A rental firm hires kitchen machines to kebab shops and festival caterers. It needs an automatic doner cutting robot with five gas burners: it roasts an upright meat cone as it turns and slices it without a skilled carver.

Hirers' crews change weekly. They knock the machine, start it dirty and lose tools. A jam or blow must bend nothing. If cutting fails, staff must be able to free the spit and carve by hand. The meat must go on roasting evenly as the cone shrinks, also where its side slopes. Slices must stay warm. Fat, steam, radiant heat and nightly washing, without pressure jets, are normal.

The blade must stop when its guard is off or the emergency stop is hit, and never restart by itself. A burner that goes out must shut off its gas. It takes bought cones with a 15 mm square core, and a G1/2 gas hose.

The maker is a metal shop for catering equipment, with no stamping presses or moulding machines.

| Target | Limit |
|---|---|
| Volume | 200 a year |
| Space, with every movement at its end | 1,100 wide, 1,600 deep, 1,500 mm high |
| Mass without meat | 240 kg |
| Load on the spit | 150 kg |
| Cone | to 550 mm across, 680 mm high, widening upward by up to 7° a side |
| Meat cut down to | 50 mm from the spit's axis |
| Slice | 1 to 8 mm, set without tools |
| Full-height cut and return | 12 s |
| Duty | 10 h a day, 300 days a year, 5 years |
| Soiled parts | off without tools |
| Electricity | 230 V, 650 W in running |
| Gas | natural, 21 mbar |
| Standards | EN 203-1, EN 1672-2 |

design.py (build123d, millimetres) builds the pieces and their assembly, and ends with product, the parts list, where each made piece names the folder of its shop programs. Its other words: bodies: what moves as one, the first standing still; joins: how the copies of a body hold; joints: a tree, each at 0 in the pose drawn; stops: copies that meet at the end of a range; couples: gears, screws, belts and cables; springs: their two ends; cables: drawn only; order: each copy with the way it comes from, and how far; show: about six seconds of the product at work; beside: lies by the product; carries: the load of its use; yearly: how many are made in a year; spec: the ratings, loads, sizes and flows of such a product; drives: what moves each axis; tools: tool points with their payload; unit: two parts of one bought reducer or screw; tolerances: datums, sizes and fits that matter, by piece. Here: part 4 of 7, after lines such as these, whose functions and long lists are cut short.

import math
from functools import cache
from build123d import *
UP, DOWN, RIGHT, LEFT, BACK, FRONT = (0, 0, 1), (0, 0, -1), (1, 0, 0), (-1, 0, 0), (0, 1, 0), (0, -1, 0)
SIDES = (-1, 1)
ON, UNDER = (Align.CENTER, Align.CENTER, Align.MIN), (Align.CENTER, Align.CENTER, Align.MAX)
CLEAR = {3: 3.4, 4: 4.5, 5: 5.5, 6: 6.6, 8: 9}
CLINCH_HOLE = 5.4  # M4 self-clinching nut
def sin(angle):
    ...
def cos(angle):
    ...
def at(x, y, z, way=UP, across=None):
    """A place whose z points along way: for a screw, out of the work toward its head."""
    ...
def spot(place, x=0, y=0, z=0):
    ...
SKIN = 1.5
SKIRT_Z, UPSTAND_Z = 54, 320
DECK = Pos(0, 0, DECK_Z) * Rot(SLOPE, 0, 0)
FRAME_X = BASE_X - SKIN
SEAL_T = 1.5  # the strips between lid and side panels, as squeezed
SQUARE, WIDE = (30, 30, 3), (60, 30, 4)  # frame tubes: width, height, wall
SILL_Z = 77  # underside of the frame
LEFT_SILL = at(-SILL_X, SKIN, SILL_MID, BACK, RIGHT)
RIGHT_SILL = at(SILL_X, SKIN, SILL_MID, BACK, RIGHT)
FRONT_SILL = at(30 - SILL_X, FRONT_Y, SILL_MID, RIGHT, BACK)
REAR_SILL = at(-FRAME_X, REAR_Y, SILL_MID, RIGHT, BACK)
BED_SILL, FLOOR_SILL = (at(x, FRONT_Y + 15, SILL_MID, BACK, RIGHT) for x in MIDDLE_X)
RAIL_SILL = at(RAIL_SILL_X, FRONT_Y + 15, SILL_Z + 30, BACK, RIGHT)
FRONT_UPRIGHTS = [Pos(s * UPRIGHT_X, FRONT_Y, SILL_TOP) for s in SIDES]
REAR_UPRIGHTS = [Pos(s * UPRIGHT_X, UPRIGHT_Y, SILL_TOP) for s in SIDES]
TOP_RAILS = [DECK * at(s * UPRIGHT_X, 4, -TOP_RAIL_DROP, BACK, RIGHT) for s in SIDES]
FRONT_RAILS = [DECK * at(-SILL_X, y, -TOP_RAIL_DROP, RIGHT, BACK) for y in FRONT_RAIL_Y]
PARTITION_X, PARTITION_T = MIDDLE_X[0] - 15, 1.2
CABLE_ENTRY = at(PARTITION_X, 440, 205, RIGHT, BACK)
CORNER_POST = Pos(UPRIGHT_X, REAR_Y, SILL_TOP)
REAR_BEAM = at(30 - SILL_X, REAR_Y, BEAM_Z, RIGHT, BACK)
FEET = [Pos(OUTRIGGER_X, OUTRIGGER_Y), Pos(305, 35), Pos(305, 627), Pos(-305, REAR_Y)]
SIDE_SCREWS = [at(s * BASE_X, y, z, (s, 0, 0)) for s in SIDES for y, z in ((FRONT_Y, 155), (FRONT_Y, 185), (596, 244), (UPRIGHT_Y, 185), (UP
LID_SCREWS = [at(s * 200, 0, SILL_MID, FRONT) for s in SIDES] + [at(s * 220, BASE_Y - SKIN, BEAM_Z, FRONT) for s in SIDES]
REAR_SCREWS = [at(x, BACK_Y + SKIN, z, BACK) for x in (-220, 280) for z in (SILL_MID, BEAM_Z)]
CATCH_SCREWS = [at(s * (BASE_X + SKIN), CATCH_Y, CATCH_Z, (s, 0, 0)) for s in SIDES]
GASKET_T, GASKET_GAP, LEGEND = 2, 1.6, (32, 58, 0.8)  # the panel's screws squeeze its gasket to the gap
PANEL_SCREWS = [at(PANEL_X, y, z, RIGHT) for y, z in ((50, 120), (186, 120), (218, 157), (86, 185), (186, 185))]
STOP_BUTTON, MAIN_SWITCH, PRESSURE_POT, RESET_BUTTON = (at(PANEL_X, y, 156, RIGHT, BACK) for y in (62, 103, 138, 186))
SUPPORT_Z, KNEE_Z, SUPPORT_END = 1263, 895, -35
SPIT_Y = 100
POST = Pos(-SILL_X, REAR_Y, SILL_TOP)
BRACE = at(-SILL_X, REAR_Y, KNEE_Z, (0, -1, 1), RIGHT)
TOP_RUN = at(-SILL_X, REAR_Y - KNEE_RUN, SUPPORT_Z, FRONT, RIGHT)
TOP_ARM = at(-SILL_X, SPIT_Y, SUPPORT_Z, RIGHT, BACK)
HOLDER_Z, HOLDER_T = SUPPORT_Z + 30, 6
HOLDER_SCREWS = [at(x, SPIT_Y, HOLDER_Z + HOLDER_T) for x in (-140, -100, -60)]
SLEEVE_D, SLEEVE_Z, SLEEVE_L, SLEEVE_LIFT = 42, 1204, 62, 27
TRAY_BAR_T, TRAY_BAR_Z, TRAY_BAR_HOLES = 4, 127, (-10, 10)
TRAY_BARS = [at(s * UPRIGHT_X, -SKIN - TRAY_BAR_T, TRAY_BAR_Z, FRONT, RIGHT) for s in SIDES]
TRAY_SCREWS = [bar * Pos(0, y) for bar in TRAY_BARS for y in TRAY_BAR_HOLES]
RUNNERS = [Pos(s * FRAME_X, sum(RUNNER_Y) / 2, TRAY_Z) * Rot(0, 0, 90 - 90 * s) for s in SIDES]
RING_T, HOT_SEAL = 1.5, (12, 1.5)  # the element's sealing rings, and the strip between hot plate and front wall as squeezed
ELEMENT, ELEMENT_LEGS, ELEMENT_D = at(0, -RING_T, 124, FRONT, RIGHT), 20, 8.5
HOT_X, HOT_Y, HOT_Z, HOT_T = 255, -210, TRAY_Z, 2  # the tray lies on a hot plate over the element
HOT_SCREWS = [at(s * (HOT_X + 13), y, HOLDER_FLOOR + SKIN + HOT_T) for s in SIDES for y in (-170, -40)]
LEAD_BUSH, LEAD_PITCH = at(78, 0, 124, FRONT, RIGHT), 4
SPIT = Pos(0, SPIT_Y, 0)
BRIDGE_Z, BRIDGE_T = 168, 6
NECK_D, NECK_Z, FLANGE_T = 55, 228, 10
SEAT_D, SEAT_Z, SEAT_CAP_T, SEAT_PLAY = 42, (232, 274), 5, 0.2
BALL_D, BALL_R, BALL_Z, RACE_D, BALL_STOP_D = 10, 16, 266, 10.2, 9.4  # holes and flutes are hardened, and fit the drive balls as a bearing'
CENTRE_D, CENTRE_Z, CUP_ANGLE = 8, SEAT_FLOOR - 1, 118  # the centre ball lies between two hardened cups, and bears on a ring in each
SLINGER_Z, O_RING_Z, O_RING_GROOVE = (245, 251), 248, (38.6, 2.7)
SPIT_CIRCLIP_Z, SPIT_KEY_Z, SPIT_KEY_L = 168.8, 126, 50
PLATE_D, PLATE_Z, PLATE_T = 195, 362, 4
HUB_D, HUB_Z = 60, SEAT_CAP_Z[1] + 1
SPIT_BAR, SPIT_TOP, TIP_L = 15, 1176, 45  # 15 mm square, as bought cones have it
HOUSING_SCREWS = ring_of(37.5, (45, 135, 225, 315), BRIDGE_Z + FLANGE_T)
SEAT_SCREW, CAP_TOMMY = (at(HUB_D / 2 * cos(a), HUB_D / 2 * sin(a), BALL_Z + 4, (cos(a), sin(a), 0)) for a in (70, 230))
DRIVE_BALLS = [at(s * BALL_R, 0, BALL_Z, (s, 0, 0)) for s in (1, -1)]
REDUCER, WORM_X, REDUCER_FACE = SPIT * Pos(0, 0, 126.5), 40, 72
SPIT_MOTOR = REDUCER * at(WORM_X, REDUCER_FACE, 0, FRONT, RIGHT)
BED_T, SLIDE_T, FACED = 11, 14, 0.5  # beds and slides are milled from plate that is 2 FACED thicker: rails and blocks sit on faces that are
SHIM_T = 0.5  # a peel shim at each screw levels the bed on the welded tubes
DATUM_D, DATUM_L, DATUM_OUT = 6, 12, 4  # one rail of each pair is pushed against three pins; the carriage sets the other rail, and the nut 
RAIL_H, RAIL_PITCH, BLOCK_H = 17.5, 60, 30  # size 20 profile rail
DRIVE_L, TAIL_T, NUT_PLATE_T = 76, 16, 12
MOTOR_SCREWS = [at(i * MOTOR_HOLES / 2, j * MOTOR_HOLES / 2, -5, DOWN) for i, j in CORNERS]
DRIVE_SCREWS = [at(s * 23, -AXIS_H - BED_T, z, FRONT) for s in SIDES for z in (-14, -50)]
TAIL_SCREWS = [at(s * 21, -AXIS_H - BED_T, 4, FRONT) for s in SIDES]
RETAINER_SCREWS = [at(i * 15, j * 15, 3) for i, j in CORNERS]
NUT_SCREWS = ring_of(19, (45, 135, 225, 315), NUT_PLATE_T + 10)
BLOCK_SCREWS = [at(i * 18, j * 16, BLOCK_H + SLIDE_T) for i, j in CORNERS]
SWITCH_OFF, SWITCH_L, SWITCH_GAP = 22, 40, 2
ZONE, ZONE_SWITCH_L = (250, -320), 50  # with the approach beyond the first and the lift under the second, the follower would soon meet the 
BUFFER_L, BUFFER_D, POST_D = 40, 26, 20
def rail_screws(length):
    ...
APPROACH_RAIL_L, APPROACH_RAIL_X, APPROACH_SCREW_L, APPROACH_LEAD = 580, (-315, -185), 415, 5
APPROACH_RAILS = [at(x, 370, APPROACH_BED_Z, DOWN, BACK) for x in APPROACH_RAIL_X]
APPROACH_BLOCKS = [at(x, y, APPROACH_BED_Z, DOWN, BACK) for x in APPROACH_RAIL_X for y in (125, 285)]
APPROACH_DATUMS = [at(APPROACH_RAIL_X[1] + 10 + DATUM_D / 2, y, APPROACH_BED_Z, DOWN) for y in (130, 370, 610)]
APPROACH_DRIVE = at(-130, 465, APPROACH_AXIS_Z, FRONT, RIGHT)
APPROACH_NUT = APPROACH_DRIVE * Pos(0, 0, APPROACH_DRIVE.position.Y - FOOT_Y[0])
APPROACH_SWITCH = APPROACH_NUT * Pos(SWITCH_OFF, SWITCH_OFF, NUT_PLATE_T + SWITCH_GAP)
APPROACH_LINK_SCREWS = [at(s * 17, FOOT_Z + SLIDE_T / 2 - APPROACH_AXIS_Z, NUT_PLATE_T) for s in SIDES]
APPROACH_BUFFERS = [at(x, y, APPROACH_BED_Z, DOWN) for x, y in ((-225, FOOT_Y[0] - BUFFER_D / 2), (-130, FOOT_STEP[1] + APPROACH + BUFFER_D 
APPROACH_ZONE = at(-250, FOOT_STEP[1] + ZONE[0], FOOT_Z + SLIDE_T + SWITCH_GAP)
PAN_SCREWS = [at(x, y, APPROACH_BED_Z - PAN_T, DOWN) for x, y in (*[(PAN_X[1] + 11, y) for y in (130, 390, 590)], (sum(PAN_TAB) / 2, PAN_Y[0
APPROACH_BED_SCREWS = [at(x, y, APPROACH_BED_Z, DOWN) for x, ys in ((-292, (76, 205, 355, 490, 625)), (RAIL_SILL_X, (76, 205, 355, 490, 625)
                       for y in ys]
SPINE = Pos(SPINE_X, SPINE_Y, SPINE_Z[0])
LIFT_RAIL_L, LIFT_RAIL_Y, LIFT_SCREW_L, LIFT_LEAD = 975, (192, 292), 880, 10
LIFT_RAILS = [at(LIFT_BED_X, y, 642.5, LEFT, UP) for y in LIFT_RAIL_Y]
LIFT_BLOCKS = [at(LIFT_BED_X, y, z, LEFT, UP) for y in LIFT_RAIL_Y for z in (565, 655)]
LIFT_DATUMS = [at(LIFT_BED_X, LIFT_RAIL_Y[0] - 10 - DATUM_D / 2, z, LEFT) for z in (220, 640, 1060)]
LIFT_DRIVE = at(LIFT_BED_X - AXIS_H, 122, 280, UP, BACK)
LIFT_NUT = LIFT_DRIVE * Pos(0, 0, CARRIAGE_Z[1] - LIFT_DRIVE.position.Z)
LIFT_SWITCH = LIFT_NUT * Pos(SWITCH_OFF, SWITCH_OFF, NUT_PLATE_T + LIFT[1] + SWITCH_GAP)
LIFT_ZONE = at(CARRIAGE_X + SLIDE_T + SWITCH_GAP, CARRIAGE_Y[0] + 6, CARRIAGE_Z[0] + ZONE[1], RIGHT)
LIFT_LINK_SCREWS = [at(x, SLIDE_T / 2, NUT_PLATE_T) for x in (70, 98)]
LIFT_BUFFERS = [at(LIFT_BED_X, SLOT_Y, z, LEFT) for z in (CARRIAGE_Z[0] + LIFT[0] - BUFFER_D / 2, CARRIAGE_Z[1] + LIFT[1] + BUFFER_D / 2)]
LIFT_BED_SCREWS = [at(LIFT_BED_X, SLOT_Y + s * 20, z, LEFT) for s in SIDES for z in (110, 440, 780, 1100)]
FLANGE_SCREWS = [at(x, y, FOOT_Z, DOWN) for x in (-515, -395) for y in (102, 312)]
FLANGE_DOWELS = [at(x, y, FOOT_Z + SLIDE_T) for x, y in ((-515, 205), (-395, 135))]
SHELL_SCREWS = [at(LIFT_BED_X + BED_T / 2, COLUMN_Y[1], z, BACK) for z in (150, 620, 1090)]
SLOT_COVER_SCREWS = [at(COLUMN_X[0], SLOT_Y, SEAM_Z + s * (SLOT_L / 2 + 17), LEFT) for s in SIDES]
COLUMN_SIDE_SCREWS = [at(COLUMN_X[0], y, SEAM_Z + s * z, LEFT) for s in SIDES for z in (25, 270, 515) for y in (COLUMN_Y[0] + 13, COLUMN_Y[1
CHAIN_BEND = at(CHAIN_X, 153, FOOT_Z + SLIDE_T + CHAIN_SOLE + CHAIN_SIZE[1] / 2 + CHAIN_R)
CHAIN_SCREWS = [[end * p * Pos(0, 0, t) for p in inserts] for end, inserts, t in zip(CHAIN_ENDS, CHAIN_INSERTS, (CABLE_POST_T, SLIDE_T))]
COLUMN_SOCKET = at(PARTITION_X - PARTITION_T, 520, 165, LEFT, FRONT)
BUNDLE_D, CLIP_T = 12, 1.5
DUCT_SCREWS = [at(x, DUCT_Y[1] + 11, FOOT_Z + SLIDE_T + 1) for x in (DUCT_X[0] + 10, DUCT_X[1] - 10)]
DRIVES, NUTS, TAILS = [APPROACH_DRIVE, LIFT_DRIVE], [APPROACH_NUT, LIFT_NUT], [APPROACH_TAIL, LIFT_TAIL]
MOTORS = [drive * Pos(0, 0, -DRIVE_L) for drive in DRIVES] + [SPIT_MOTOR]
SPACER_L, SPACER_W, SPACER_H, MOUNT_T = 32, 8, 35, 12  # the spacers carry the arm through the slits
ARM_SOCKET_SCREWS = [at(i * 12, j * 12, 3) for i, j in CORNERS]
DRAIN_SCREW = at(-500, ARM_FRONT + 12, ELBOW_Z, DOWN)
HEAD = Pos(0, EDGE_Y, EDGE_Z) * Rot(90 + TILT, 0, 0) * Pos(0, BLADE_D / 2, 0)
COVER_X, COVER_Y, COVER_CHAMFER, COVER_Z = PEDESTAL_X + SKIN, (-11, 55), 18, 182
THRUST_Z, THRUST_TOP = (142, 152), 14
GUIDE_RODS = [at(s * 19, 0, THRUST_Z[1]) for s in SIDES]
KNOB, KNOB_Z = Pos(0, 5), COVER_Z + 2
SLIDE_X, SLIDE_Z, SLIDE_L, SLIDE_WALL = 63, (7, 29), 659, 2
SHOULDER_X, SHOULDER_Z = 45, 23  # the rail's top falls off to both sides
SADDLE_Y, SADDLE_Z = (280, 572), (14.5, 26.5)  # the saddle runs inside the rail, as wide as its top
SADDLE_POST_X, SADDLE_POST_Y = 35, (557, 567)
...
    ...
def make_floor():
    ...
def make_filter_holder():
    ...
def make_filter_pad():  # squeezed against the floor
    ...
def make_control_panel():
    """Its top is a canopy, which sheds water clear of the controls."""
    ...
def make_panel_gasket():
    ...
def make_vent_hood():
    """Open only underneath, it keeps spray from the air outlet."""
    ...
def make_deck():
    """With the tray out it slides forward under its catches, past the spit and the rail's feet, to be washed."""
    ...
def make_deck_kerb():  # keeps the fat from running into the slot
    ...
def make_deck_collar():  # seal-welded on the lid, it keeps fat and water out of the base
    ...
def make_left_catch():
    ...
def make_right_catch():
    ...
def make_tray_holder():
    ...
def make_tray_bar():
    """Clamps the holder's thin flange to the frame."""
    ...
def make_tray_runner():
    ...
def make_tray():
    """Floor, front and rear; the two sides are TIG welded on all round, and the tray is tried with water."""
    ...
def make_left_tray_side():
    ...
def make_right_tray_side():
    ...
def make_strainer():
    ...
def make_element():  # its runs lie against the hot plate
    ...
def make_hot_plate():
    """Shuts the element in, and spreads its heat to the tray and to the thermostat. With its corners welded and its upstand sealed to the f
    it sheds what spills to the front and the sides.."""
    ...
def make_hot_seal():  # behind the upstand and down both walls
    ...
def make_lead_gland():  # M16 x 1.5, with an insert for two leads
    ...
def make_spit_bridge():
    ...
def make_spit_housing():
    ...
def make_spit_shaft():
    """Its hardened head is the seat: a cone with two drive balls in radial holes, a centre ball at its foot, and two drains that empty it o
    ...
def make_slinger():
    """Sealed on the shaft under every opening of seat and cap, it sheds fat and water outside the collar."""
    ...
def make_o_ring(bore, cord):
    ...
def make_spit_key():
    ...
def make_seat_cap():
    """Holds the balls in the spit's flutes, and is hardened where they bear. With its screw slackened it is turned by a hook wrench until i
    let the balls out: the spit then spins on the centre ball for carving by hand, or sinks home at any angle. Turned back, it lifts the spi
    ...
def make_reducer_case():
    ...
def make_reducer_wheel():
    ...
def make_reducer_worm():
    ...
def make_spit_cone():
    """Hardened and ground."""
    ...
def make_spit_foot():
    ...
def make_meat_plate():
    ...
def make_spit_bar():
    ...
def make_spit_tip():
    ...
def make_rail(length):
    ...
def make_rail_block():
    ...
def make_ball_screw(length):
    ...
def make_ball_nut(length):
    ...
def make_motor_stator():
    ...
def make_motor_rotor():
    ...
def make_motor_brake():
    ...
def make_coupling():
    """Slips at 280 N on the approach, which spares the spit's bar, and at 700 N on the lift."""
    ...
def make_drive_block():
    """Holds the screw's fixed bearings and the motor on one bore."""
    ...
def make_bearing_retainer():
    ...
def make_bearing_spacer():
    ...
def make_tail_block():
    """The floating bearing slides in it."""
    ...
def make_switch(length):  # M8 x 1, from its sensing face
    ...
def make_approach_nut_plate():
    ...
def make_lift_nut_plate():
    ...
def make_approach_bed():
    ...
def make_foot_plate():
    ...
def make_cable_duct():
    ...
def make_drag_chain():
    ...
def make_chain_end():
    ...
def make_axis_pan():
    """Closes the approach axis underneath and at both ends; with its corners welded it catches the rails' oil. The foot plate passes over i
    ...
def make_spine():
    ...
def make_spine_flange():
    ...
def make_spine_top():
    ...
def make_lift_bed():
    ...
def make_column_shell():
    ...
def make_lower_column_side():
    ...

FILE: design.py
def make_slide_pad():  # its sole runs on the rail's floor and its rim along the rail's side
    with BuildPart() as pad:
        sole, peg = SLIDE_Z[0] + SLIDE_WALL - SADDLE_Z[0], PAD_PEG + 0.08
        turned((0, sole), (PAD_D - 2, sole), (PAD_D, sole + 1), (PAD_D, 0), (peg, 0), (peg, 8.5), (PAD_PEG - 1, 9), (0, 9))
    return pad.part


def make_saddle():
    """The rail's top keeps it from tipping.."""
    with BuildPart() as saddle:
        t = SADDLE_Z[1] - SADDLE_Z[0]
        plate(Plane.XY.offset(SADDLE_Z[0]), oblong((-SHOULDER_X, SHOULDER_X), SADDLE_Y), t, 5)
        holes(PADS, PAD_PEG, t, -t)
        with Locations(*PADS):
            Cone(PAD_PEG / 2 + 0.5, PAD_PEG / 2, 0.5, align=ON, mode=Mode.SUBTRACT)
        holes(DRAGS, 8, t)
    return saddle.part


def make_saddle_post():
    with BuildPart() as post:
        plate(across_y(SADDLE_POST_Y[1]), oblong((-SADDLE_POST_X, SADDLE_POST_X), (SADDLE_Z[1], CROSS_BEAM_Z + 11)), SADDLE_POST_Y[1] - SADDLE_POST_Y[0])
    return post.part


def make_cross_beam():
    with BuildPart() as beam:
        tube(SQUARE, END_PLATE_X[1] - END_PLATE_X[0])
    return beam.part

def end_plate():
    plate(across_x(0), oblong(END_PLATE_Y, END_PLATE_Z), END_PLATE_T, 3)
    holes([at(END_PLATE_T, TILT_Y, TILT_Z, RIGHT)], 8, END_PLATE_T)


def make_right_end_plate():
    """The tilt clamp screws into it."""
    with BuildPart() as end:
        end_plate()
        holes([at(END_PLATE_T, TILT_CLAMP.position.Y, TILT_CLAMP.position.Z, RIGHT)], 8, END_PLATE_T)
    return end.part


def make_left_end_plate():
    with BuildPart() as end:
        end_plate()
    return end.part


def make_fixed_seat():  # of the balance spring, on the left end plate
    with BuildPart() as seat:
        x, y, z = BALANCE.position
        outer, inner, side, top = x - 22, END_PLATE_X[0] - 1, END_PLATE_X[0] - END_PLATE_T, END_PLATE_Z[1]
        plate(across_y(y), [(side - 12, top - 30), (side, top - 30), (side, top), (inner, top), (inner, z + 22), (outer, z + 22), (outer, top)], SEAT_T)
        holes([BALANCE], 10.3, SEAT_T)
    return seat.part


def make_moving_seat():  # on the heater's left lug
    with BuildPart() as seat:
        x, y, z = BALANCE_PEGS[1].position
        plate(across_y(y + SEAT_T), oblong((x - 22, LUG_X[0] - LUG_T), (z - 22, z + 22)), SEAT_T)
        holes(BALANCE_PEGS[1:], 10.3, SEAT_T)
    return seat.part


def make_balance_peg():
    with BuildPart() as peg:
        turned((0, 1 - SEAT_T), (9, 1 - SEAT_T), (10, 1.5 - SEAT_T), (10, 0), (30, 0), (30, 3), (26, 10), (0, 10))
    return peg.part


def make_balance_spring():
    return make_ring(BALANCE_D - 2 * BALANCE_WIRE, BALANCE_D, BALANCE_L)


def make_tilt_pin():
    with BuildPart() as pin:
        seat, tip = -LUG_T - 2, -LUG_T - 2 - END_PLATE_T - 0.7
        turned((0, tip), (6.6, tip), (8, tip + 0.7), (8, seat - 1.6), (6.4, seat - 1.6), (6.4, seat), (9.9, seat), (9.9, 0.3), (16, 0.3), (16, 7), (0, 7))
        hexagon(5, 3, 7, Mode.SUBTRACT)
    return pin.part


def make_clamp_lever():
    with BuildPart() as lever:
        turned((0, -20), (8, -20), (8, 0), (13, 0), (13, 6), (18.5, 6), (16, 26), (0, 26))
        plate(across_y(5), [(0, 14), (20, 18), (80, 36), (80, 43), (20, 26), (0, 23)], 10, 2)
    return lever.part


# Heater housing, spot and TIG welded
RIGHT_CHEEK = [CHEEK_ROOT, CHEEK_NOSE, (-HEATER_X[0], HEATER_Y[0]), *[(p.X, p.Y) for p in KNOB_FACE], (HEATER_X[1], HEATER_Y[1]), (HEATER_X[1] - RETURN_W, HEATER_Y[1])]
LEFT_CHEEK = [(HEATER_X[0] + RETURN_W, HEATER_Y[1]), (HEATER_X[0], HEATER_Y[1]), *[(-x, y) for x, y in RIGHT_CHEEK[2::-1]]]
LUG_Z = (TILT_Z - 14, END_PLATE_Z[1] - 3)


def heater_cheek(line, x, notch_top):
    strip(Plane.XY.offset(CHEEK_Z[0]), line, CHEEK_Z[1] - CHEEK_Z[0], SKIN)
    block((x - 30, x + 30), (HEATER_Y[1] - 2 * SKIN, HEATER_Y[1]), (LUG_Z[0] - 3, notch_top), Mode.SUBTRACT)
    holes(BACK_SCREWS[:6], CLINCH_HOLE, 4)


def make_left_heater_cheek():
    with BuildPart() as cheek:
        heater_cheek(LEFT_CHEEK, HEATER_X[0], LUG_Z[1] + 3)
    return cheek.part


def make_right_heater_cheek():
    with BuildPart() as cheek:
        heater_cheek(RIGHT_CHEEK, HEATER_X[1], MANIFOLD_Z[0] + 20)
        slots([tap * Pos(PIPE_IN / 2, 0, SKIN) for tap in TAPS], 11 + PIPE_IN, 10, SKIN)  # a tap slides off its stub; under the knobs
        holes([tap * p for tap in TAPS for p in TAP_SCREWS], 5, SKIN)
        holes([Pos(0, 0, z) * p for z in BRACKET_Z for p in BRACKET_SCREWS], CLINCH_HOLE, SKIN, BRACKET_T)
        holes([tap * Pos(0, -KNOB_D / 2 - 11, SKIN) for tap in TAPS], 4, SKIN)  # index marks
        holes(HANDLE_SCREWS, CLEAR[6], SKIN)
    return cheek.part


def make_burner_panel():
    """Welded to the floor only: its upper tongues slide in the roof as it grows with the heat."""
    with BuildPart() as panel:
        face = across_y(PANEL_FACE_Y + PANEL_T)
        plate(face, oblong((-122, 122), (CHEEK_Z[0], CHEEK_Z[1] - PANEL_GROWTH)), PANEL_T)
        for s in SIDES:
            plate(face, oblong((s * TONGUE_X - TONGUE_W / 2, s * TONGUE_X + TONGUE_W / 2), HEATER_Z), PANEL_T)
        for burner in BURNERS:
            z = burner.position.Z
            plate(face, oblong((-WINDOW[0] / 2, WINDOW[0] / 2), (z - WINDOW[1] / 2, z + WINDOW[1] / 2)), PANEL_T, 2, Mode.SUBTRACT)
        holes([burner * p for burner in BURNERS for p in BURNER_SCREWS], 4, PANEL_T, 1.5)
    return panel.part


def make_heater_plate():
    """Roof and floor."""
    with BuildPart() as roof:
        front = [(s * 132, WING_Y - 10) for s in SIDES]
        plate(Plane.XY, LEFT_CHEEK[1:-1] + front + RIGHT_CHEEK[1:-1], HEATER_PLATE_T, 3)
        holes([pivot * Pos(0, 0, HEATER_PLATE_T) for pivot in WING_PIVOTS], 6.3, HEATER_PLATE_T)
        for s in SIDES:
            block((s * (TONGUE_X - TONGUE_W / 2 - 0.5), s * (TONGUE_X + TONGUE_W / 2 + 0.5)), (PANEL_FACE_Y - 0.25, PANEL_FACE_Y + PANEL_T + 0.25), (0, HEATER_PLATE_T), Mode.SUBTRACT)
        slots([at(x, 485, HEATER_PLATE_T, UP, BACK) for x in range(-150, 151, 25)], 70, 8, HEATER_PLATE_T)
    return roof.part


def make_heater_back():
    """Drawn 10 to the rear and lifted, it opens the way to jets, thermocouples, taps and gas joints."""
    with BuildPart() as back:
        (x0, x1), z1, left, right = HEATER_X, HEATER_Z[1], LUG_X[0] + 1.5, MANIFOLD_X - 16
        inlet, tail = MANIFOLD_Z[0] + 15, BALANCE.position.Z + 31
        plate(across_y(HEATER_Y[1] + BACK_T), [(left, BACK_LOW), (right, BACK_LOW), (right, inlet), (x1, inlet), (x1, z1), (x0, z1), (x0, tail), (left, tail)], BACK_T, 1)
        holes(BACK_SCREWS, CLEAR[4], 2)
        for z in BRACKET_Z:
            block((right, x1), (HEATER_Y[1], HEATER_Y[1] + BACK_T), (z - BRACKET_H / 2 - 2, z + BRACKET_H / 2 + 2), Mode.SUBTRACT)
        slots([at(x, HEATER_Y[1] + BACK_T, burner.position.Z + z, BACK, RIGHT) for burner in BURNERS for x in (-60, 90) for z in (-12, 12)], 110, 8, BACK_T)
    return back.part


def make_back_strip():
    """Closes the heater behind the carriage and beside the tilt clamp."""
    with BuildPart() as fixed:
        x0, x1, leg, top, inlet = HEATER_X[0] + RETURN_W, HEATER_X[1] - RETURN_W, MANIFOLD_X - 22, BACK_LOW + 18, MANIFOLD_Z[0] - 16
        plate(across_y(HEATER_Y[1]), [(x0, CHEEK_Z[0]), (x1, CHEEK_Z[0]), (x1, BACK_LOW), (LUG_X[1] - 1.5, BACK_LOW), (LUG_X[1] - 1.5, inlet), (leg, inlet), (leg, top), (x0, top)], SKIN)
        holes(BACK_SCREWS[6:], CLINCH_HOLE, 4)
        holes([BURNERS[0] * BURNER_SCREWS[1]], 9, 10, -130)  # lets a key reach the lowest burner's screw
    return fixed.part


def heater_lug(*tail):
    (z0, z1), y0 = LUG_Z, KNOB_FACE[1].Y + 12
    plate(across_x(0), [(y0, z0), (TILT_Y + 14, z0), *tail, (y0, z1)], LUG_T, 10)
    holes([at(LUG_T, TILT_Y, TILT_Z, RIGHT)], 10.1, LUG_T)


def make_heater_lug():
    """On the right; the tilt clamp runs in its slot."""
    with BuildPart() as lug:
        heater_lug((TILT_Y + 23, LUG_Z[1]))
        with BuildSketch(across_x(0)):
            with BuildLine(mode=Mode.PRIVATE) as sweep_of_clamp:
                CenterArc((TILT_Y, TILT_Z), CLAMP_R, 90.25 - CLAMP_LEAN, HEATER_TILT - 0.5)
            SlotArc(sweep_of_clamp.wire(), 8.6)
        extrude(amount=LUG_T, mode=Mode.SUBTRACT)
    return lug.part


def make_balance_lug():
    """On the left; its tail carries the balance spring's seat."""
    with BuildPart() as lug:
        _, y, z = BALANCE_PEGS[1].position
        heater_lug((y + SEAT_T + 8, LUG_Z[1]), (y + SEAT_T + 8, z + 28), (TILT_Y + 8, z + 28), (HEATER_Y[1] + 14, LUG_Z[1]))
    return lug.part


def wing(s):
    """About its pivot; u runs along the blade, v toward the pivot."""
    def p(u, v, z):
        return s * (u * cos(WING_OPEN) + v * sin(WING_OPEN)), v * cos(WING_OPEN) - u * sin(WING_OPEN), z

    z0, z1, notch, heel, v = CHEEK_Z[0] + 1.6, CHEEK_Z[1] - 5, WING_NOTCH_Z, -10.8, -9
    crown = HEATER_Z[1] + 4
    top = [(91, crown), (13, crown), (13, z1 - 4), (10, z1 - 4), (10, z1), (heel, z1)]
    bottom = [(heel, z0), (10, z0), (10, z0 + 4), (12, z0 + 4), (12, z0), (40, z0), (40, notch), (91, notch)]
    blade = [p(u, v, z) for u, z in top + bottom]
    tabs = [[p(a, b, z) for a, b in ((heel, v), (10, v), (10, 0), (5, 7), (-5, 7), (-8, 2), (heel, -4))] for z in (z0, z1)]
    tips = [[p(*a, notch), p(*b, notch), p(*b, crown), p(*a, crown)] for a, b in (((91, v), (117, -20)), ((117, -20), (126, -11)))]
    fold(WING_T, blade[::-s], *tabs, *tips)
    disc(6.2, z0, z1, Mode.SUBTRACT)


def make_left_wing():
    with BuildPart() as part:
        wing(-1)
    return part.part


def make_right_wing():
    with BuildPart() as part:
        wing(1)
    return part.part


def make_wing_pin():
    """The wing's top slides on it as it grows with the heat."""
    with BuildPart() as pin:
        clip = -HEATER_PLATE_T - 0.1
        turned((0, -13), (5, -13), (6, -12.5), (6, clip - 0.8), (5, clip - 0.8), (5, clip), (6, clip), (6, 0), (10, 0), (10, 3), (0, 3))
    return pin.part


def make_disc_spring():  # as the screw presses it
    with BuildPart() as spring:
        turned((6.2, 0.1), (12.5, 0), (12.5, 0.7), (6.2, 0.8))
    return spring.part


def make_handle():
    with BuildPart() as handle:
        x = HANDLE_HOLES / 2
        half = [(x - 9, 0), (x + 9, 0), (x + 9, 14), (x - 6, 42)]
        inner = [(x - 9, 20), (x - 14, 28)]
        outline = [*half, *[(-px, z) for px, z in half[::-1]], *[(-px, z) for px, z in inner], *inner[::-1]]
        plate(across_y(10), outline, 20)
        chamfer([e for e in handle.faces().filter_by(Plane.XZ).edges() if e.center().Z > 1], 2.5)
        holes([at(s * x, 0, 0, DOWN) for s in SIDES], 6, 12)
    return handle.part


# Burners and gas train
def make_burner_box():
    """The plenum behind the plaques, with its venturi."""
    with BuildPart() as burner:
        x, y = WINDOW[0] / 2 + 5, WINDOW[1] / 2 + 4
        venturi = at(0, 0, VENTURI_Z, RIGHT)
        block((-112, 112), (-y, y), (0, 1.5))
        block((-x, x), (-y, y), (0, 42))
        disc(26, -75, JET_X, place=venturi)
        block((-75, -35), (-11, 11), (41, VENTURI_Z))
        disc(10, x, 104, place=at(0, 0, 7.5, RIGHT))
        block((1 - x, x - 1), (1 - y, y - 1), (0, 41), Mode.SUBTRACT)
        disc(23, -73, JET_X - 8, Mode.SUBTRACT, venturi)
        disc(10, 0, JET_X, Mode.SUBTRACT, venturi)  # M10 x 1 for the jet holder
        block((-72, -38), (-9, 9), (40, VENTURI_Z), Mode.SUBTRACT)
        block((55, 76), (-14, 14), (VENTURI_Z - 6, VENTURI_Z + 6), Mode.SUBTRACT)  # primary air
        holes([at(104, 0, 7.5, RIGHT)], 6, 9)
        holes(BURNER_SCREWS, CLEAR[4], 1.5)
    return burner.part


def make_burner_plaque():
    with BuildPart() as plaque:
        x, y = WINDOW[0] / 2 + 4, WINDOW[1] / 2 + 3
        block((0.3, x), (-y, y), (12, 24))
        chamfer(plaque.faces().sort_by(Axis.Z)[0].edges(), 3)
    return plaque.part


def make_burner_mesh():
    with BuildPart() as mesh:
        x, y, across, up = WINDOW[0] / 2 + 4, WINDOW[1] / 2 + 3, 17, 14
        w, h = (2 * x - 14) / across, (2 * y - 14) / up
        outline = Wire.make_rect(2 * x, 2 * y)
        cells = [Pos((i - (across - 1) / 2) * w, (j - (up - 1) / 2) * h) * Wire.make_rect(w - 0.7, h - 0.7) for i in range(across) for j in range(up)]
        extrude(Face(outline, cells), 0.7, dir=UP)
    return mesh.part


def make_thermocouple():
    with BuildPart() as probe:
        turned((0, -24), (3, -22), (3, -8), (6, -8), (6, 0), (8, 0), (8, 5), (4, 5), (4, 12), (0, 12))
    return probe.part


def make_thermocouple_nut():  # M8 x 1
    with BuildPart() as nut:
        disc(8, -7, 0)
        hexagon(9, 0, 5)
    return nut.part


def make_tap_body():
    with BuildPart() as tap:
        way = at(0, 0, TAP_PIPE_Z, RIGHT)
        block((-6, 6), (-20, 20), (-5, 0))
        disc(22, -30, 0)
        disc(16, -TAP_L, -30)
        disc(13, 9 - TAP_IN, 16, place=way)
        disc(10, -TAP_IN, TAP_OUT, place=way)
        disc(4, -30, 30, Mode.SUBTRACT, way)
        disc(PIPE_D + 0.1, -TAP_IN, PIPE_IN - TAP_IN, Mode.SUBTRACT, way)
        disc(PIPE_D + 0.1, TAP_OUT - PIPE_IN, TAP_OUT, Mode.SUBTRACT, way)
        disc(10.1, -23, -4, Mode.SUBTRACT)
        disc(6.1, -5, 0, Mode.SUBTRACT)
        disc(8, -TAP_L, 8 - TAP_L, Mode.SUBTRACT)
        holes(TAP_SCREWS, 4, 5, SKIN)
    return tap.part


def tap_spindle(z0, z1, mode=Mode.ADD):
    with BuildSketch(Plane.XY.offset(z0)) as section:
        Circle(3)
        with Locations((2.6, 0)):
            Rectangle(2, 6, mode=Mode.SUBTRACT)
    extrude(section.sketch, z1 - z0, mode=mode)


def make_tap_plug():
    with BuildPart() as plug:
        disc(10, -23, -4)
        disc(6, -4, KNOB_LIFT + 2.5)
        tap_spindle(KNOB_LIFT + 2.5, KNOB_LIFT + 15)
        disc(3, -6, 6, Mode.SUBTRACT, at(0, 0, TAP_PIPE_Z, BACK))
    return plug.part


def make_gas_knob():
    """Hollow over the tap's screws: it can go in by 6 before its rim meets the cheek."""
    with BuildPart() as knob:
        z = KNOB_LIFT
        turned((0, z + 3), (42, z + 3), (42, z), (KNOB_D, z), (KNOB_D, z + 6.5), (KNOB_D - 5, z + 11.5), (30, z + 14.5), (0, z + 14.5))
        plate(across_x(-6), [(-26, z + 8.5), (26, z + 8.5), (24, z + 25.5), (-24, z + 25.5)], 12, 4)
        tap_spindle(z, z + 15, Mode.SUBTRACT)
    return knob.part


def make_jet_holder():
    with BuildPart() as holder:
        disc(10, -8, 16)
        hexagon(14, 0, 6)
        disc(4, -8, 16, Mode.SUBTRACT)
        disc(PIPE_D + 0.1, 16 - PIPE_IN, 16, Mode.SUBTRACT)
        disc(6, -8, -2, Mode.SUBTRACT)
    return holder.part


def make_jet():  # for natural gas; bottled gas takes a 0.85 jet
    with BuildPart() as jet:
        disc(6, -8, -3)
        hexagon(7, -12, -8)
        disc(3.5, -10, -3, Mode.SUBTRACT)
        disc(1.2, -12, -10, Mode.SUBTRACT)
    return jet.part


def make_pipe_nut():  # M10 x 1 with its olive
    with BuildPart() as nut:
        hexagon(13, -7, 6)
        disc(10, -7, 0, Mode.SUBTRACT)
        disc(PIPE_D, 0, 6, Mode.SUBTRACT)
    return nut.part


def feed_path(k):
    return [spot(TAPS[k], TAP_OUT - PIPE_IN, 0, TAP_PIPE_Z), spot(TAPS[k], TAP_OUT + PIPE_LEG, 0, TAP_PIPE_Z), spot(JETS[k], z=16 + PIPE_LEG), spot(JETS[k], z=16 - PIPE_IN)]


def make_feed_pipe(k):
    with BuildPart() as pipe:
        bent_tube(feed_path(k), PIPE_D, PIPE_WALL, PIPE_R)
    return pipe.part


MANIFOLD_PATH = [(MANIFOLD_X, MANIFOLD_Y, MANIFOLD_Z[1]), (MANIFOLD_X, MANIFOLD_Y, MANIFOLD_Z[0]), (MANIFOLD_X, INLET_Y, MANIFOLD_Z[0])]


def make_manifold():
    with BuildPart() as manifold:
        bent_tube(MANIFOLD_PATH, MANIFOLD_D, MANIFOLD_WALL, MANIFOLD_R)
        holes([tap * at(-TAP_IN - SOCKET_OUT, 0, TAP_PIPE_Z, RIGHT) for tap in TAPS], SOCKET_D, 8)
    return manifold.part


def make_tap_socket():
    """A plain stub: a compression nut joins the tap to it at any angle, once the tap is screwed to the cheek.."""
    with BuildPart() as socket:
        plug, bore = SOCKET_PLUG, PIPE_D - 2 * PIPE_WALL
        turned((bore, 0), (SOCKET_D - 1, 0), (SOCKET_D - 0.05, 0.5), (SOCKET_D - 0.05, plug), (PIPE_D, plug), (PIPE_D, SOCKET_L), (bore, SOCKET_L))
    return socket.part


def make_manifold_bracket():
    """Takes the hose's pull and the fitter's torque past the taps."""
    with BuildPart() as bracket:
        x, y = MANIFOLD_X - MANIFOLD_D / 2 - BRACKET_T, HEATER_Y[1] + BRACKET_T
        strip(Plane.XY.offset(-BRACKET_H / 2), [(HEATER_X[1] - 2, y), (x, y), (x, MANIFOLD_Y - 8)], BRACKET_H, BRACKET_T)
        holes(BRACKET_SCREWS, 5.5, BRACKET_T)
    return bracket.part


def make_manifold_cap():
    with BuildPart() as cap:
        disc(MANIFOLD_D, 0, 3)
    return cap.part


def make_inlet_nipple():  # G1/2, with flats to hold against
    with BuildPart() as nipple:
        z0, z1 = NIPPLE_COLLAR
        turned((16, 0), (MANIFOLD_D, 0), (MANIFOLD_D, z0), (27, z0), (27, z1), (20.955, z1), (20.955, NIPPLE_L - 1.3), (18.4, NIPPLE_L), (16, NIPPLE_L))
        for s in SIDES:
            block((-14, 14), (s * NIPPLE_FLATS / 2, s * 14), NIPPLE_COLLAR, Mode.SUBTRACT)
    return nipple.part


def make_board():
    with BuildPart() as board:
        w, h, t = BOARD_SIZE
        plate(Plane.XY, oblong((-w / 2, w / 2), (-h / 2, h / 2)), t, 3)
        holes(BOARD_SCREWS, 3.2, t)
    return board.part


def make_device(width, reach, height, terminals):
    """A unit on a foot with two screw holes, with its plug-in terminals on top."""
    with BuildPart() as device:
        block((-width / 2, width / 2), (-reach - 6, reach + 6), (0, 2))
        block((-width / 2, width / 2), (7 - reach, reach - 7), (0, height))
        for y in terminals:
            block((-6, 6), (y - 9, y + 9), (height, height + 10))
        holes([at(0, s * reach, 2) for s in SIDES], CLEAR[4], 2)
    return device.part


def make_supply(width, length, height, screws):
    with BuildPart() as supply:
        block((-width / 2, width / 2), (-length / 2, length / 2), (0, height))
        block((2 - width / 2, width / 2 - 2), (-length / 2, 17 - length / 2), (18, height), Mode.SUBTRACT)  # terminals
        holes(screws, 4, 5, FLOOR_T)
    return supply.part


def make_legend_plate():
    with BuildPart() as legend:
        w, h, t = LEGEND
        plate(Plane.XY, oblong((-w / 2, w / 2), (-h / 2, h / 2)), t, 3)
        disc(22.3, 0, t, Mode.SUBTRACT)
    return legend.part


def make_reset_button():  # M12 x 0.75
    with BuildPart() as button:
        turned((0, -19), (9, -19), (9, -12), (12, -12), (12, 0), (14, 0), (14, 0.8), (12.5, 1.5), (9.5, 1.5), (9.5, 1.1), (8.5, 1.1), (8.5, 1.5), (0, 1.5))
    return button.part


def make_stop_body():
    with BuildPart() as body:
        turned((0, -13), (22, -13), (22, 0), (29.5, 0), (29.5, 11), (24, 11), (24, 20), (0, 20))
    return body.part


def make_stop_head():
    with BuildPart() as head:
        turned((0, 20), (29, 20), (29, 27), (40, 30), (40, 36), (32, 38.5), (0, 39))
    return head.part


def make_stop_contacts():
    with BuildPart() as contacts:
        block((-15, 15), (-20, 20), (-47, -13))
    return contacts.part


def make_main_switch():
    with BuildPart() as switch:
        block((-7.5, 7.5), (-10.5, 10.5), (0, 2))
        block((-6.45, 6.45), (-9.55, 9.55), (-20, 0))
        plate(across_x(-4), [(-9, -7), (9, -7), (10.1, -SKIN), (-10.1, -SKIN)], 8)  # catches
        plate(across_x(-5), [(-8, 2), (8, 2), (8, 6.5), (0, 4), (-8, 3)], 10)
    return switch.part


def make_pot():
    with BuildPart() as pot:
        disc(24, -14, -SKIN)
        disc(10, -SKIN, 6)
        disc(6, 6, 17)
    return pot.part


def make_pot_knob():
    with BuildPart() as knob:
        turned((20, 1), (28, 1), (28, 4), (22, 7), (20, 21), (0, 22), (0, 17), (6, 17), (6, 7), (17, 7), (17, 4))
    return knob.part


def make_gland():  # M16 x 1.5
    with BuildPart() as gland:
        turned((8, -8), (16, -8), (16, 0), (15.2, 0), (15.2, 5.5), (21.2, 5.5), (21.2, 20), (15.2, 25), (8, 25))
        hexagon(19, 0, 3.5)
        disc(8, 0, 4, Mode.SUBTRACT)
    return gland.part


def make_port():  # GX16
    with BuildPart() as port:
        turned((0, -12), (16, -12), (16, 0), (19, 0), (19, 2), (16, 2), (16, 7), (12.5, 7), (12.5, 1), (0, 1))
    return port.part


def make_socket_cap():
    with BuildPart() as cap:
        turned((16, 2.5), (19, 2.5), (19, 10), (0, 10), (0, 7), (16, 7))
    return cap.part


def make_socket(d, wall):
    """A keyed circular socket, put through its wall from behind."""
    with BuildPart() as socket:
        turned((0, -wall - 6), (d - 2, -wall - 6), (d - 2, -wall - 3), (d + 4, -wall - 3), (d + 4, -wall), (d, -wall), (d, 14), (0, 14))
    return socket.part


def make_flange_socket():
    with BuildPart() as socket:
        turned((0, 2 - MOUNT_T), (20, 2 - MOUNT_T), (20, 0), (24, 0), (24, 14), (0, 14))
        plate(Plane.XY, oblong((-15.5, 15.5), (-15.5, 15.5)), 3, 3)
        holes(ARM_SOCKET_SCREWS, CLEAR[3], 3)
    return socket.part


def make_angled_plug(d):
    with BuildPart() as plug:
        disc(d + 3, 6, 32)
        disc(0.7 * d, 0, d / 2 + 5, place=at(0, 0, 23, RIGHT))
        disc(d, 6, 14, Mode.SUBTRACT)
    return plug.part


def make_earth_tag():
    with BuildPart() as tag:
        add(make_ring(4.3, 8, 0.8))
        block((3, 14), (-2, 2), (0, 0.8))
        block((8, 14), (-2, 2), (0, 3.5))
    return tag.part


def make_thermostat():  # half-inch snap disc in its bracket, with its leads potted in
    with BuildPart() as thermostat:
        with BuildSketch():
            SlotCenterToCenter(24, 8)
        extrude(amount=0.7)
        turned((0, 0), (17, 0), (17, 2), (15, 2), (15, 11), (0, 11))
        block((-6.4, 6.4), (-3.15, 3.15), (11, 20))
        holes(THERMOSTAT_EARS, CLEAR[3], 0.7)
    return thermostat.part


def make_aerial():
    with BuildPart() as aerial:
        turned((0, -12), (12, -12), (12, 0), (46, 0), (46, 9), (36, 15), (0, 15))
    return aerial.part


def make_cable_clip(bore):
    with BuildPart() as clip:
        r = bore / 2 + 2
        ring = at(-r - 6, 0, r, BACK)
        block((-r - 6, 6), (-6, 6), (0, CLIP_T))
        disc(2 * r, -6, 6, place=ring)
        disc(bore, -6, 6, Mode.SUBTRACT, ring)
        disc(5.3, 0, CLIP_T, Mode.SUBTRACT)
    return clip.part


def make_tie_mount():  # for the control panel's leads
    with BuildPart() as mount:
        block((-5, 5), (-5, 5), (0, 10))
        block((-5, 5), (-2.5, 2.5), (7, 8.5), Mode.SUBTRACT)
        disc(3, 0, 6, Mode.SUBTRACT)
    return mount.part


def make_plug():  # CEE 7/7
    with BuildPart() as plug:
        turned((0, 0), (12, 0), (16, 20), (37, 32), (37, 50), (0, 50))
        for s in SIDES:
            disc(4.8, 50, 69, place=Pos(s * 9.5, 0))
    return plug.part


def placed(places, piece):
    return [place * piece for place in places]


def within(frames, places):
    return [frame * place for frame in frames for place in places]


def up(frames, *heights):
    return within(frames, [Pos(0, 0, z) for z in heights])


def behind(screws, depth):
    """Where the nut of each screw bears, so far under its head."""
    return within(screws, [at(0, 0, -depth, DOWN)])


FRAME_NUTS = up(SIDE_SCREWS + LID_SCREWS + REAR_SCREWS, -SKIN) + up(CATCH_SCREWS, -2 * SKIN) + up(TRAY_SCREWS, -2 * SKIN - TRAY_BAR_T) + up(FLOOR_SCREWS, -FLOOR_T)
BED_NUTS = up(APPROACH_BED_SCREWS + LIFT_BED_SCREWS, -BED_T - SHIM_T)
RAIL_NUTS = up(RAIL_BOLTS, -RAIL_PLATE_T - SKIN)
RAIL_SCREWS = within(APPROACH_RAILS, rail_screws(APPROACH_RAIL_L)) + within(LIFT_RAILS, rail_screws(LIFT_RAIL_L))
LINK_SCREWS = within([APPROACH_NUT], APPROACH_LINK_SCREWS) + within([LIFT_NUT], LIFT_LINK_SCREWS)
BUFFERS = APPROACH_BUFFERS + LIFT_BUFFERS
HOME_SWITCHES, ZONE_SWITCHES = [APPROACH_SWITCH, LIFT_SWITCH], [APPROACH_ZONE, LIFT_ZONE]
ELEMENT_NUTS = [ELEMENT * at(s * ELEMENT_LEGS, 0, -SKIN - RING_T, DOWN) for s in SIDES]
BRACKETS = [Pos(0, 0, z) for z in BRACKET_Z]
CLINCH_NUTS = {"Right side": behind(PANEL_SCREWS, 2 * SKIN + GASKET_GAP), "Column shell": behind(COLUMN_SIDE_SCREWS, 2 * SKIN), "Left heater cheek": behind(BACK_SCREWS[:3], BACK_T + SKIN),
               "Right heater cheek": behind(BACK_SCREWS[3:6], BACK_T + SKIN) + behind(within(BRACKETS, BRACKET_SCREWS), BRACKET_T + SKIN),
               "Back strip": behind(BACK_SCREWS[6:], BACK_T + SKIN), "Tray holder": behind(HOT_SCREWS, HOT_T + SKIN), "Elbow pan": behind([DRAIN_SCREW], 2),
               "Slot cover": behind(SLOT_COVER_SCREWS, 2 * SKIN)}
ROD_SCREWS = up(GUIDE_RODS, COVER_Z - THRUST_Z[1])
PIPE_NUTS = within(TAPS, [at(TAP_OUT, 0, TAP_PIPE_Z, RIGHT)]) + up(JETS, 16) + within(TAPS, [at(-TAP_IN, 0, TAP_PIPE_Z, LEFT)])
PROBE_NUTS = within(TAPS, [at(0, 0, -TAP_L, DOWN)])
WING_SPRINGS = within(WING_PIVOTS, [at(0, 0, HEATER_Z[0] - 1.6, DOWN)])
TAP_SOCKETS = within(TAPS, [at(-TAP_IN - SOCKET_OUT - SOCKET_PLUG, 0, TAP_PIPE_Z, RIGHT)])
INLET = at(MANIFOLD_X, INLET_Y, MANIFOLD_Z[0], BACK, UP)
STOP_UNIT = STOP_BUTTON * Pos(0, 0, LEGEND[2])
KNOB_SCREW = HEAD * KNOB * at(0, -9, KNOB_Z + 4, FRONT) * Pos(0, 0, -1)

if __name__ == "__main__":
    assembly = Compound(children=[
        LEFT_SILL * make_left_sill(),  # Left sill
        RIGHT_SILL * make_right_sill(),  # Right sill
        FRONT_SILL * make_front_sill(),  # Front sill
        REAR_SILL * make_rear_sill(),  # Rear sill
        BED_SILL * make_bed_sill(),  # Bed sill
        RAIL_SILL * make_rail_sill(),  # Rail sill
        make_cable_post(),  # Cable post
        FLOOR_SILL * make_floor_sill(),  # Floor sill
        *placed(FRONT_UPRIGHTS, make_front_upright()),  # Front upright
        *placed(REAR_UPRIGHTS, make_rear_upright()),  # Rear upright
        *placed(TOP_RAILS, make_top_rail()),  # Top rail

        *placed(FRONT_RAILS, make_front_rail()),  # Front rail
        make_partition(),  # Partition
        CABLE_ENTRY * make_grommet(24, 32, PARTITION_T),  # Partition grommet
        CORNER_POST * make_corner_post(),  # Corner post
        REAR_BEAM * make_rear_beam(),  # Rear beam
        *placed(FRAME_NUTS, make_rivet_nut(5)),  # Frame nut
        FEET[0] * Pos(0, 0, SILL_Z) * make_foot_lug(),  # Foot lug
        *placed(up(FEET, SKIRT_Z), make_foot_boss()),  # Foot boss
        *placed(FEET, make_foot_pad()),  # Foot pad
        *placed(FEET, make_foot_stud()),  # Foot stud
        *placed(up(FEET, SKIRT_Z - 5), make_nut(10, 16, 5)),  # Foot nut
        POST * make_post(),  # Post
        BRACE * make_brace(),  # Brace
        TOP_RUN * make_top_run(),  # Top run
        TOP_ARM * make_top_arm(),  # Top arm
        at(SUPPORT_END, SPIT_Y, SUPPORT_Z, RIGHT, BACK) * make_top_arm_cap(),  # Top arm cap
        SPIT * Pos(0, 0, HOLDER_Z) * make_holder_plate(),  # Holder plate
        *placed(HOLDER_SCREWS, make_flat_screw(6, 20)),  # Holder screw
        *placed(up(HOLDER_SCREWS, -HOLDER_T), make_rivet_nut(6)),  # Holder nut
        SPIT * Pos(0, 0, HOLDER_Z) * make_holder_pin(),  # Holder pin
        SPIT * Pos(0, 0, SLEEVE_Z) * make_holder_sleeve(),  # Holder sleeve
        SPIT * Pos(0, 0, SLEEVE_Z) * make_holder_bush(),  # Holder bush

        make_lid(),  # Lid
        *placed([DECK * Pos(s * (FRAME_X - SEAL_T / 2), 0) for s in SIDES], make_side_seal()),  # Side seal
        make_drip_edge(),  # Drip edge
        LEAD_BUSH * make_lead_gland(),  # Lead gland
        *placed(behind([LEAD_BUSH], SKIN), make_nut(16, 19, 3)),  # Lead gland nut
        *placed(LID_SCREWS, make_button_screw(5, 16)),  # Lid screw
        make_left_side(),  # Left side
        make_right_side(),  # Right side
        *placed(SIDE_SCREWS, make_button_screw(5, 16)),  # Side screw
        make_rear_cover(),  # Rear cover
        make_vent_hood(),  # Vent hood
        *placed(REAR_SCREWS, make_button_screw(5, 16)),  # Rear screw
        make_floor(),  # Floor
        *placed(FLOOR_SCREWS, make_button_screw(5, 16)),  # Floor screw
        FILTER * make_filter_holder(),  # Filter holder
        FILTER * make_filter_pad(),  # Filter pad
        *placed(FILTER_SCREWS, make_button_screw(4, 6)),  # Filter screw
        make_panel_gasket(),  # Panel gasket
        make_control_panel(),  # Control panel
        *placed(PANEL_SCREWS, make_button_screw(4, 8)),  # Panel screw
        *placed(sum(CLINCH_NUTS.values(), []), make_clinch_nut()),  # Clinch nut
        DECK * make_deck(),  # Deck
        DECK * make_deck_kerb(),  # Deck kerb
        DECK * SPIT * Pos(0, 0, -SKIN) * make_deck_collar(),  # Deck collar
        make_left_catch(),  # Left catch
        make_right_catch(),  # Right catch
        *placed(CATCH_SCREWS, make_button_screw(5, 16)),  # Catch screw
        make_tray_holder(),  # Tray holder
        *placed(TRAY_BARS, make_tray_bar()),  # Tray bar
        *placed(TRAY_SCREWS, make_button_screw(5, 20)),  # Tray screw
        *placed(RUNNERS, make_tray_runner()),  # Tray runner
        make_tray(),  # Tray
        make_left_tray_side(),  # Left tray side
        make_right_tray_side(),  # Right tray side
        make_strainer(),  # Strainer
        make_hot_plate(),  # Hot plate
        make_hot_seal(),  # Hot plate seal
        *placed(HOT_SCREWS, make_button_screw(4, 8)),  # Hot plate screw
        ELEMENT * make_element(),  # Tray element
        *placed(up(ELEMENT_NUTS, 18 - SKIN - RING_T), make_pin(8.5, 12)),  # Element terminal
        *placed(up(ELEMENT_NUTS, -SKIN - RING_T), make_ring(14, 20, RING_T)),  # Element seal
        *placed(ELEMENT_NUTS, make_nut(14, 21, 7)),  # Element nut

        SPIT * make_spit_bridge(),  # Spit bridge
        SPIT * make_spit_housing(),  # Spit housing
        *placed(within([SPIT], HOUSING_SCREWS), make_cap_screw(6, 25)),  # Housing screw
        SPIT * make_spit_shaft(),  # Spit shaft
        SPIT * Pos(0, 0, NECK_Z - 7) * make_ring(30, 47, 7),  # Spit seal
        SPIT * Pos(0, 0, NECK_Z - 26) * make_inner_ring(25, 47, 15),  # Taper cone
        SPIT * Pos(0, 0, NECK_Z - 26) * make_outer_ring(25, 47, 15),  # Taper cup
        SPIT * Pos(0, 0, BRIDGE_Z + 2) * make_inner_ring(25, 47, 12),  # Spit inner ring
        SPIT * Pos(0, 0, BRIDGE_Z + 2) * make_outer_ring(25, 47, 12),  # Spit outer ring
        SPIT * Pos(0, 0, SPIT_CIRCLIP_Z) * make_circlip(23.9, 29.9, 1.2),  # Spit circlip
        SPIT * at(5.5, 0, SPIT_KEY_Z, RIGHT, UP) * make_spit_key(),  # Spit key
        *placed(within([SPIT], DRIVE_BALLS), make_ball(BALL_D)),  # Drive ball
        SPIT * Pos(0, 0, CENTRE_Z) * make_ball(CENTRE_D),  # Centre ball
        SPIT * Pos(0, 0, O_RING_Z) * make_o_ring(38, 2),  # Slinger seal
        SPIT * make_slinger(),  # Slinger
        SPIT * make_seat_cap(),  # Seat cap
        SPIT * SEAT_SCREW * Pos(0, 0, (SEAT_D - SEAT_PLAY - HUB_D) / 2 + 8) * make_set_screw(5, 8),  # Seat screw
        REDUCER * make_reducer_case(),  # Reducer case
        REDUCER * make_reducer_wheel(),  # Reducer wheel
        SPIT_MOTOR * make_reducer_worm(),  # Reducer worm
        SPIT * make_spit_cone(),  # Spit cone
        SPIT * make_spit_foot(),  # Spit foot
        SPIT * Pos(0, 0, PLATE_Z) * make_meat_plate(),  # Meat plate
        SPIT * Pos(0, 0, PLATE_Z + PLATE_T) * make_spit_bar(),  # Spit bar
        SPIT * Pos(0, 0, SPIT_TOP) * make_spit_tip(),  # Spit tip

        make_approach_bed(),  # Approach bed
        make_lift_bed(),  # Lift bed
        *placed(APPROACH_BED_SCREWS + LIFT_BED_SCREWS, make_flat_screw(6, 25)),  # Bed screw
        *placed(BED_NUTS, make_rivet_nut(6)),  # Bed nut
        *placed(BED_NUTS, make_ring(6.6, 18, SHIM_T)),  # Bed shim
        *placed(up(APPROACH_DATUMS + LIFT_DATUMS, DATUM_OUT - DATUM_L), make_pin(DATUM_D, DATUM_L)),  # Datum pin
        *placed(APPROACH_RAILS, make_rail(APPROACH_RAIL_L)),  # Approach rail
        *placed(LIFT_RAILS, make_rail(LIFT_RAIL_L)),  # Lift rail
        *placed(RAIL_SCREWS, make_cap_screw(5, 20)),  # Rail screw
        *placed(APPROACH_BLOCKS + LIFT_BLOCKS, make_rail_block()),  # Rail block
        *placed(within(APPROACH_BLOCKS + LIFT_BLOCKS, BLOCK_SCREWS), make_cap_screw(5, 18)),  # Block screw
        APPROACH_DRIVE * make_ball_screw(APPROACH_SCREW_L),  # Approach ball screw
        APPROACH_NUT * make_ball_nut(42),  # Approach ball nut
        APPROACH_NUT * make_approach_nut_plate(),  # Approach nut plate
        LIFT_DRIVE * make_ball_screw(LIFT_SCREW_L),  # Lift ball screw
        LIFT_NUT * make_ball_nut(57),  # Lift ball nut
        LIFT_NUT * make_lift_nut_plate(),  # Lift nut plate
        *placed(within(NUTS, NUT_SCREWS), make_cap_screw(5, 20)),  # Nut screw
        *placed(LINK_SCREWS, make_cap_screw(6, 25)),  # Link screw
        *placed(DRIVES, make_drive_block()),  # Drive block
        *placed(within(DRIVES, DRIVE_SCREWS), make_cap_screw(6, 20)),  # Drive screw
        *placed(up(DRIVES, -8, -16), make_inner_ring(12, 28, 8)),  # Thrust inner ring
        *placed(up(DRIVES, -8, -16), make_outer_ring(12, 28, 8)),  # Thrust outer ring
        *placed(DRIVES, make_bearing_retainer()),  # Bearing retainer
        *placed(within(DRIVES, RETAINER_SCREWS), make_cap_screw(4, 10)),  # Retainer screw
        *placed(up(DRIVES, -22), make_bearing_spacer()),  # Bearing spacer
        *placed(up(DRIVES, -30), make_nut(12, 19, 8)),  # Bearing nut
        MOTORS[0] * make_coupling(),  # Approach coupling
        MOTORS[1] * make_coupling(),  # Lift coupling
        *placed(MOTORS[::2], make_motor_stator()),  # Motor stator
        *placed(MOTORS[::2], make_motor_rotor()),  # Motor rotor
        MOTORS[1] * make_motor_stator(),  # Lift motor stator
        MOTORS[1] * make_motor_rotor(),  # Lift motor rotor
        MOTORS[1] * make_motor_brake(),  # Lift brake
        *placed(within(MOTORS, MOTOR_SCREWS), make_cap_screw(5, 16)),  # Motor screw
        *placed(TAILS, make_tail_block()),  # Tail block
        *placed(within(TAILS, TAIL_SCREWS), make_cap_screw(6, 20)),  # Tail screw
        *placed(TAILS, make_inner_ring(10, 26, 8)),  # Tail inner ring
        *placed(TAILS, make_outer_ring(10, 26, 8)),  # Tail outer ring
        *placed(up(TAILS, 8.05), make_circlip(9.6, 13.2, 1)),  # Tail circlip
        *placed(HOME_SWITCHES, make_switch(SWITCH_L)),  # Home switch
        *placed(within(TAILS, [Pos(SWITCH_OFF, SWITCH_OFF, TAIL_T - 4)]), make_nut(8, 13, 4)),  # Switch nut
        *placed(ZONE_SWITCHES, make_switch(ZONE_SWITCH_L)),  # Zone switch
        *placed(up(ZONE_SWITCHES, BLOCK_H + BED_T - SWITCH_GAP), make_nut(8, 13, 4)),  # Zone nut
        *placed(BUFFERS, make_ring(8.4, POST_D, BUFFER_L)),  # Buffer post
        *placed(BUFFERS, make_ring(POST_D - 1, BUFFER_D, BUFFER_L)),  # Buffer
        *placed(up(BUFFERS, BUFFER_L), make_cap_screw(8, 50)),  # Buffer screw
        make_foot_plate(),  # Foot plate
        make_cable_duct(),  # Cable duct
        CHAIN_BEND * make_drag_chain(),  # Drag chain
        CHAIN_BEND * make_chain_end(),  # Chain end
        *placed(CHAIN_SCREWS[0], make_cap_screw(4, 16)),  # Chain screw
        *placed(CHAIN_SCREWS[1], make_cap_screw(4, 20)),  # Chain end screw
        COLUMN_SOCKET * make_socket(40, PARTITION_T),  # Column socket
        COLUMN_SOCKET * make_nut(40, 46, 5),  # Column socket nut
        COLUMN_SOCKET * make_angled_plug(40),  # Column plug
        make_axis_pan(),  # Axis pan
        *placed(PAN_SCREWS, make_button_screw(4, 8)),  # Pan screw
        *placed(DUCT_SCREWS, make_button_screw(4, 6)),  # Duct screw
        *placed(up(FLANGE_DOWELS, -10), make_pin(8, 20)),  # Flange dowel
        *placed(FLANGE_SCREWS, make_cap_screw(8, 25)),  # Flange screw
        make_spine_flange(),  # Spine flange
        SPINE * make_spine(),  # Spine
        make_spine_top(),  # Spine top
        make_column_shell(),  # Column shell
        *placed(SHELL_SCREWS, make_button_screw(5, 10)),  # Shell screw
        make_lower_column_side(),  # Lower column side
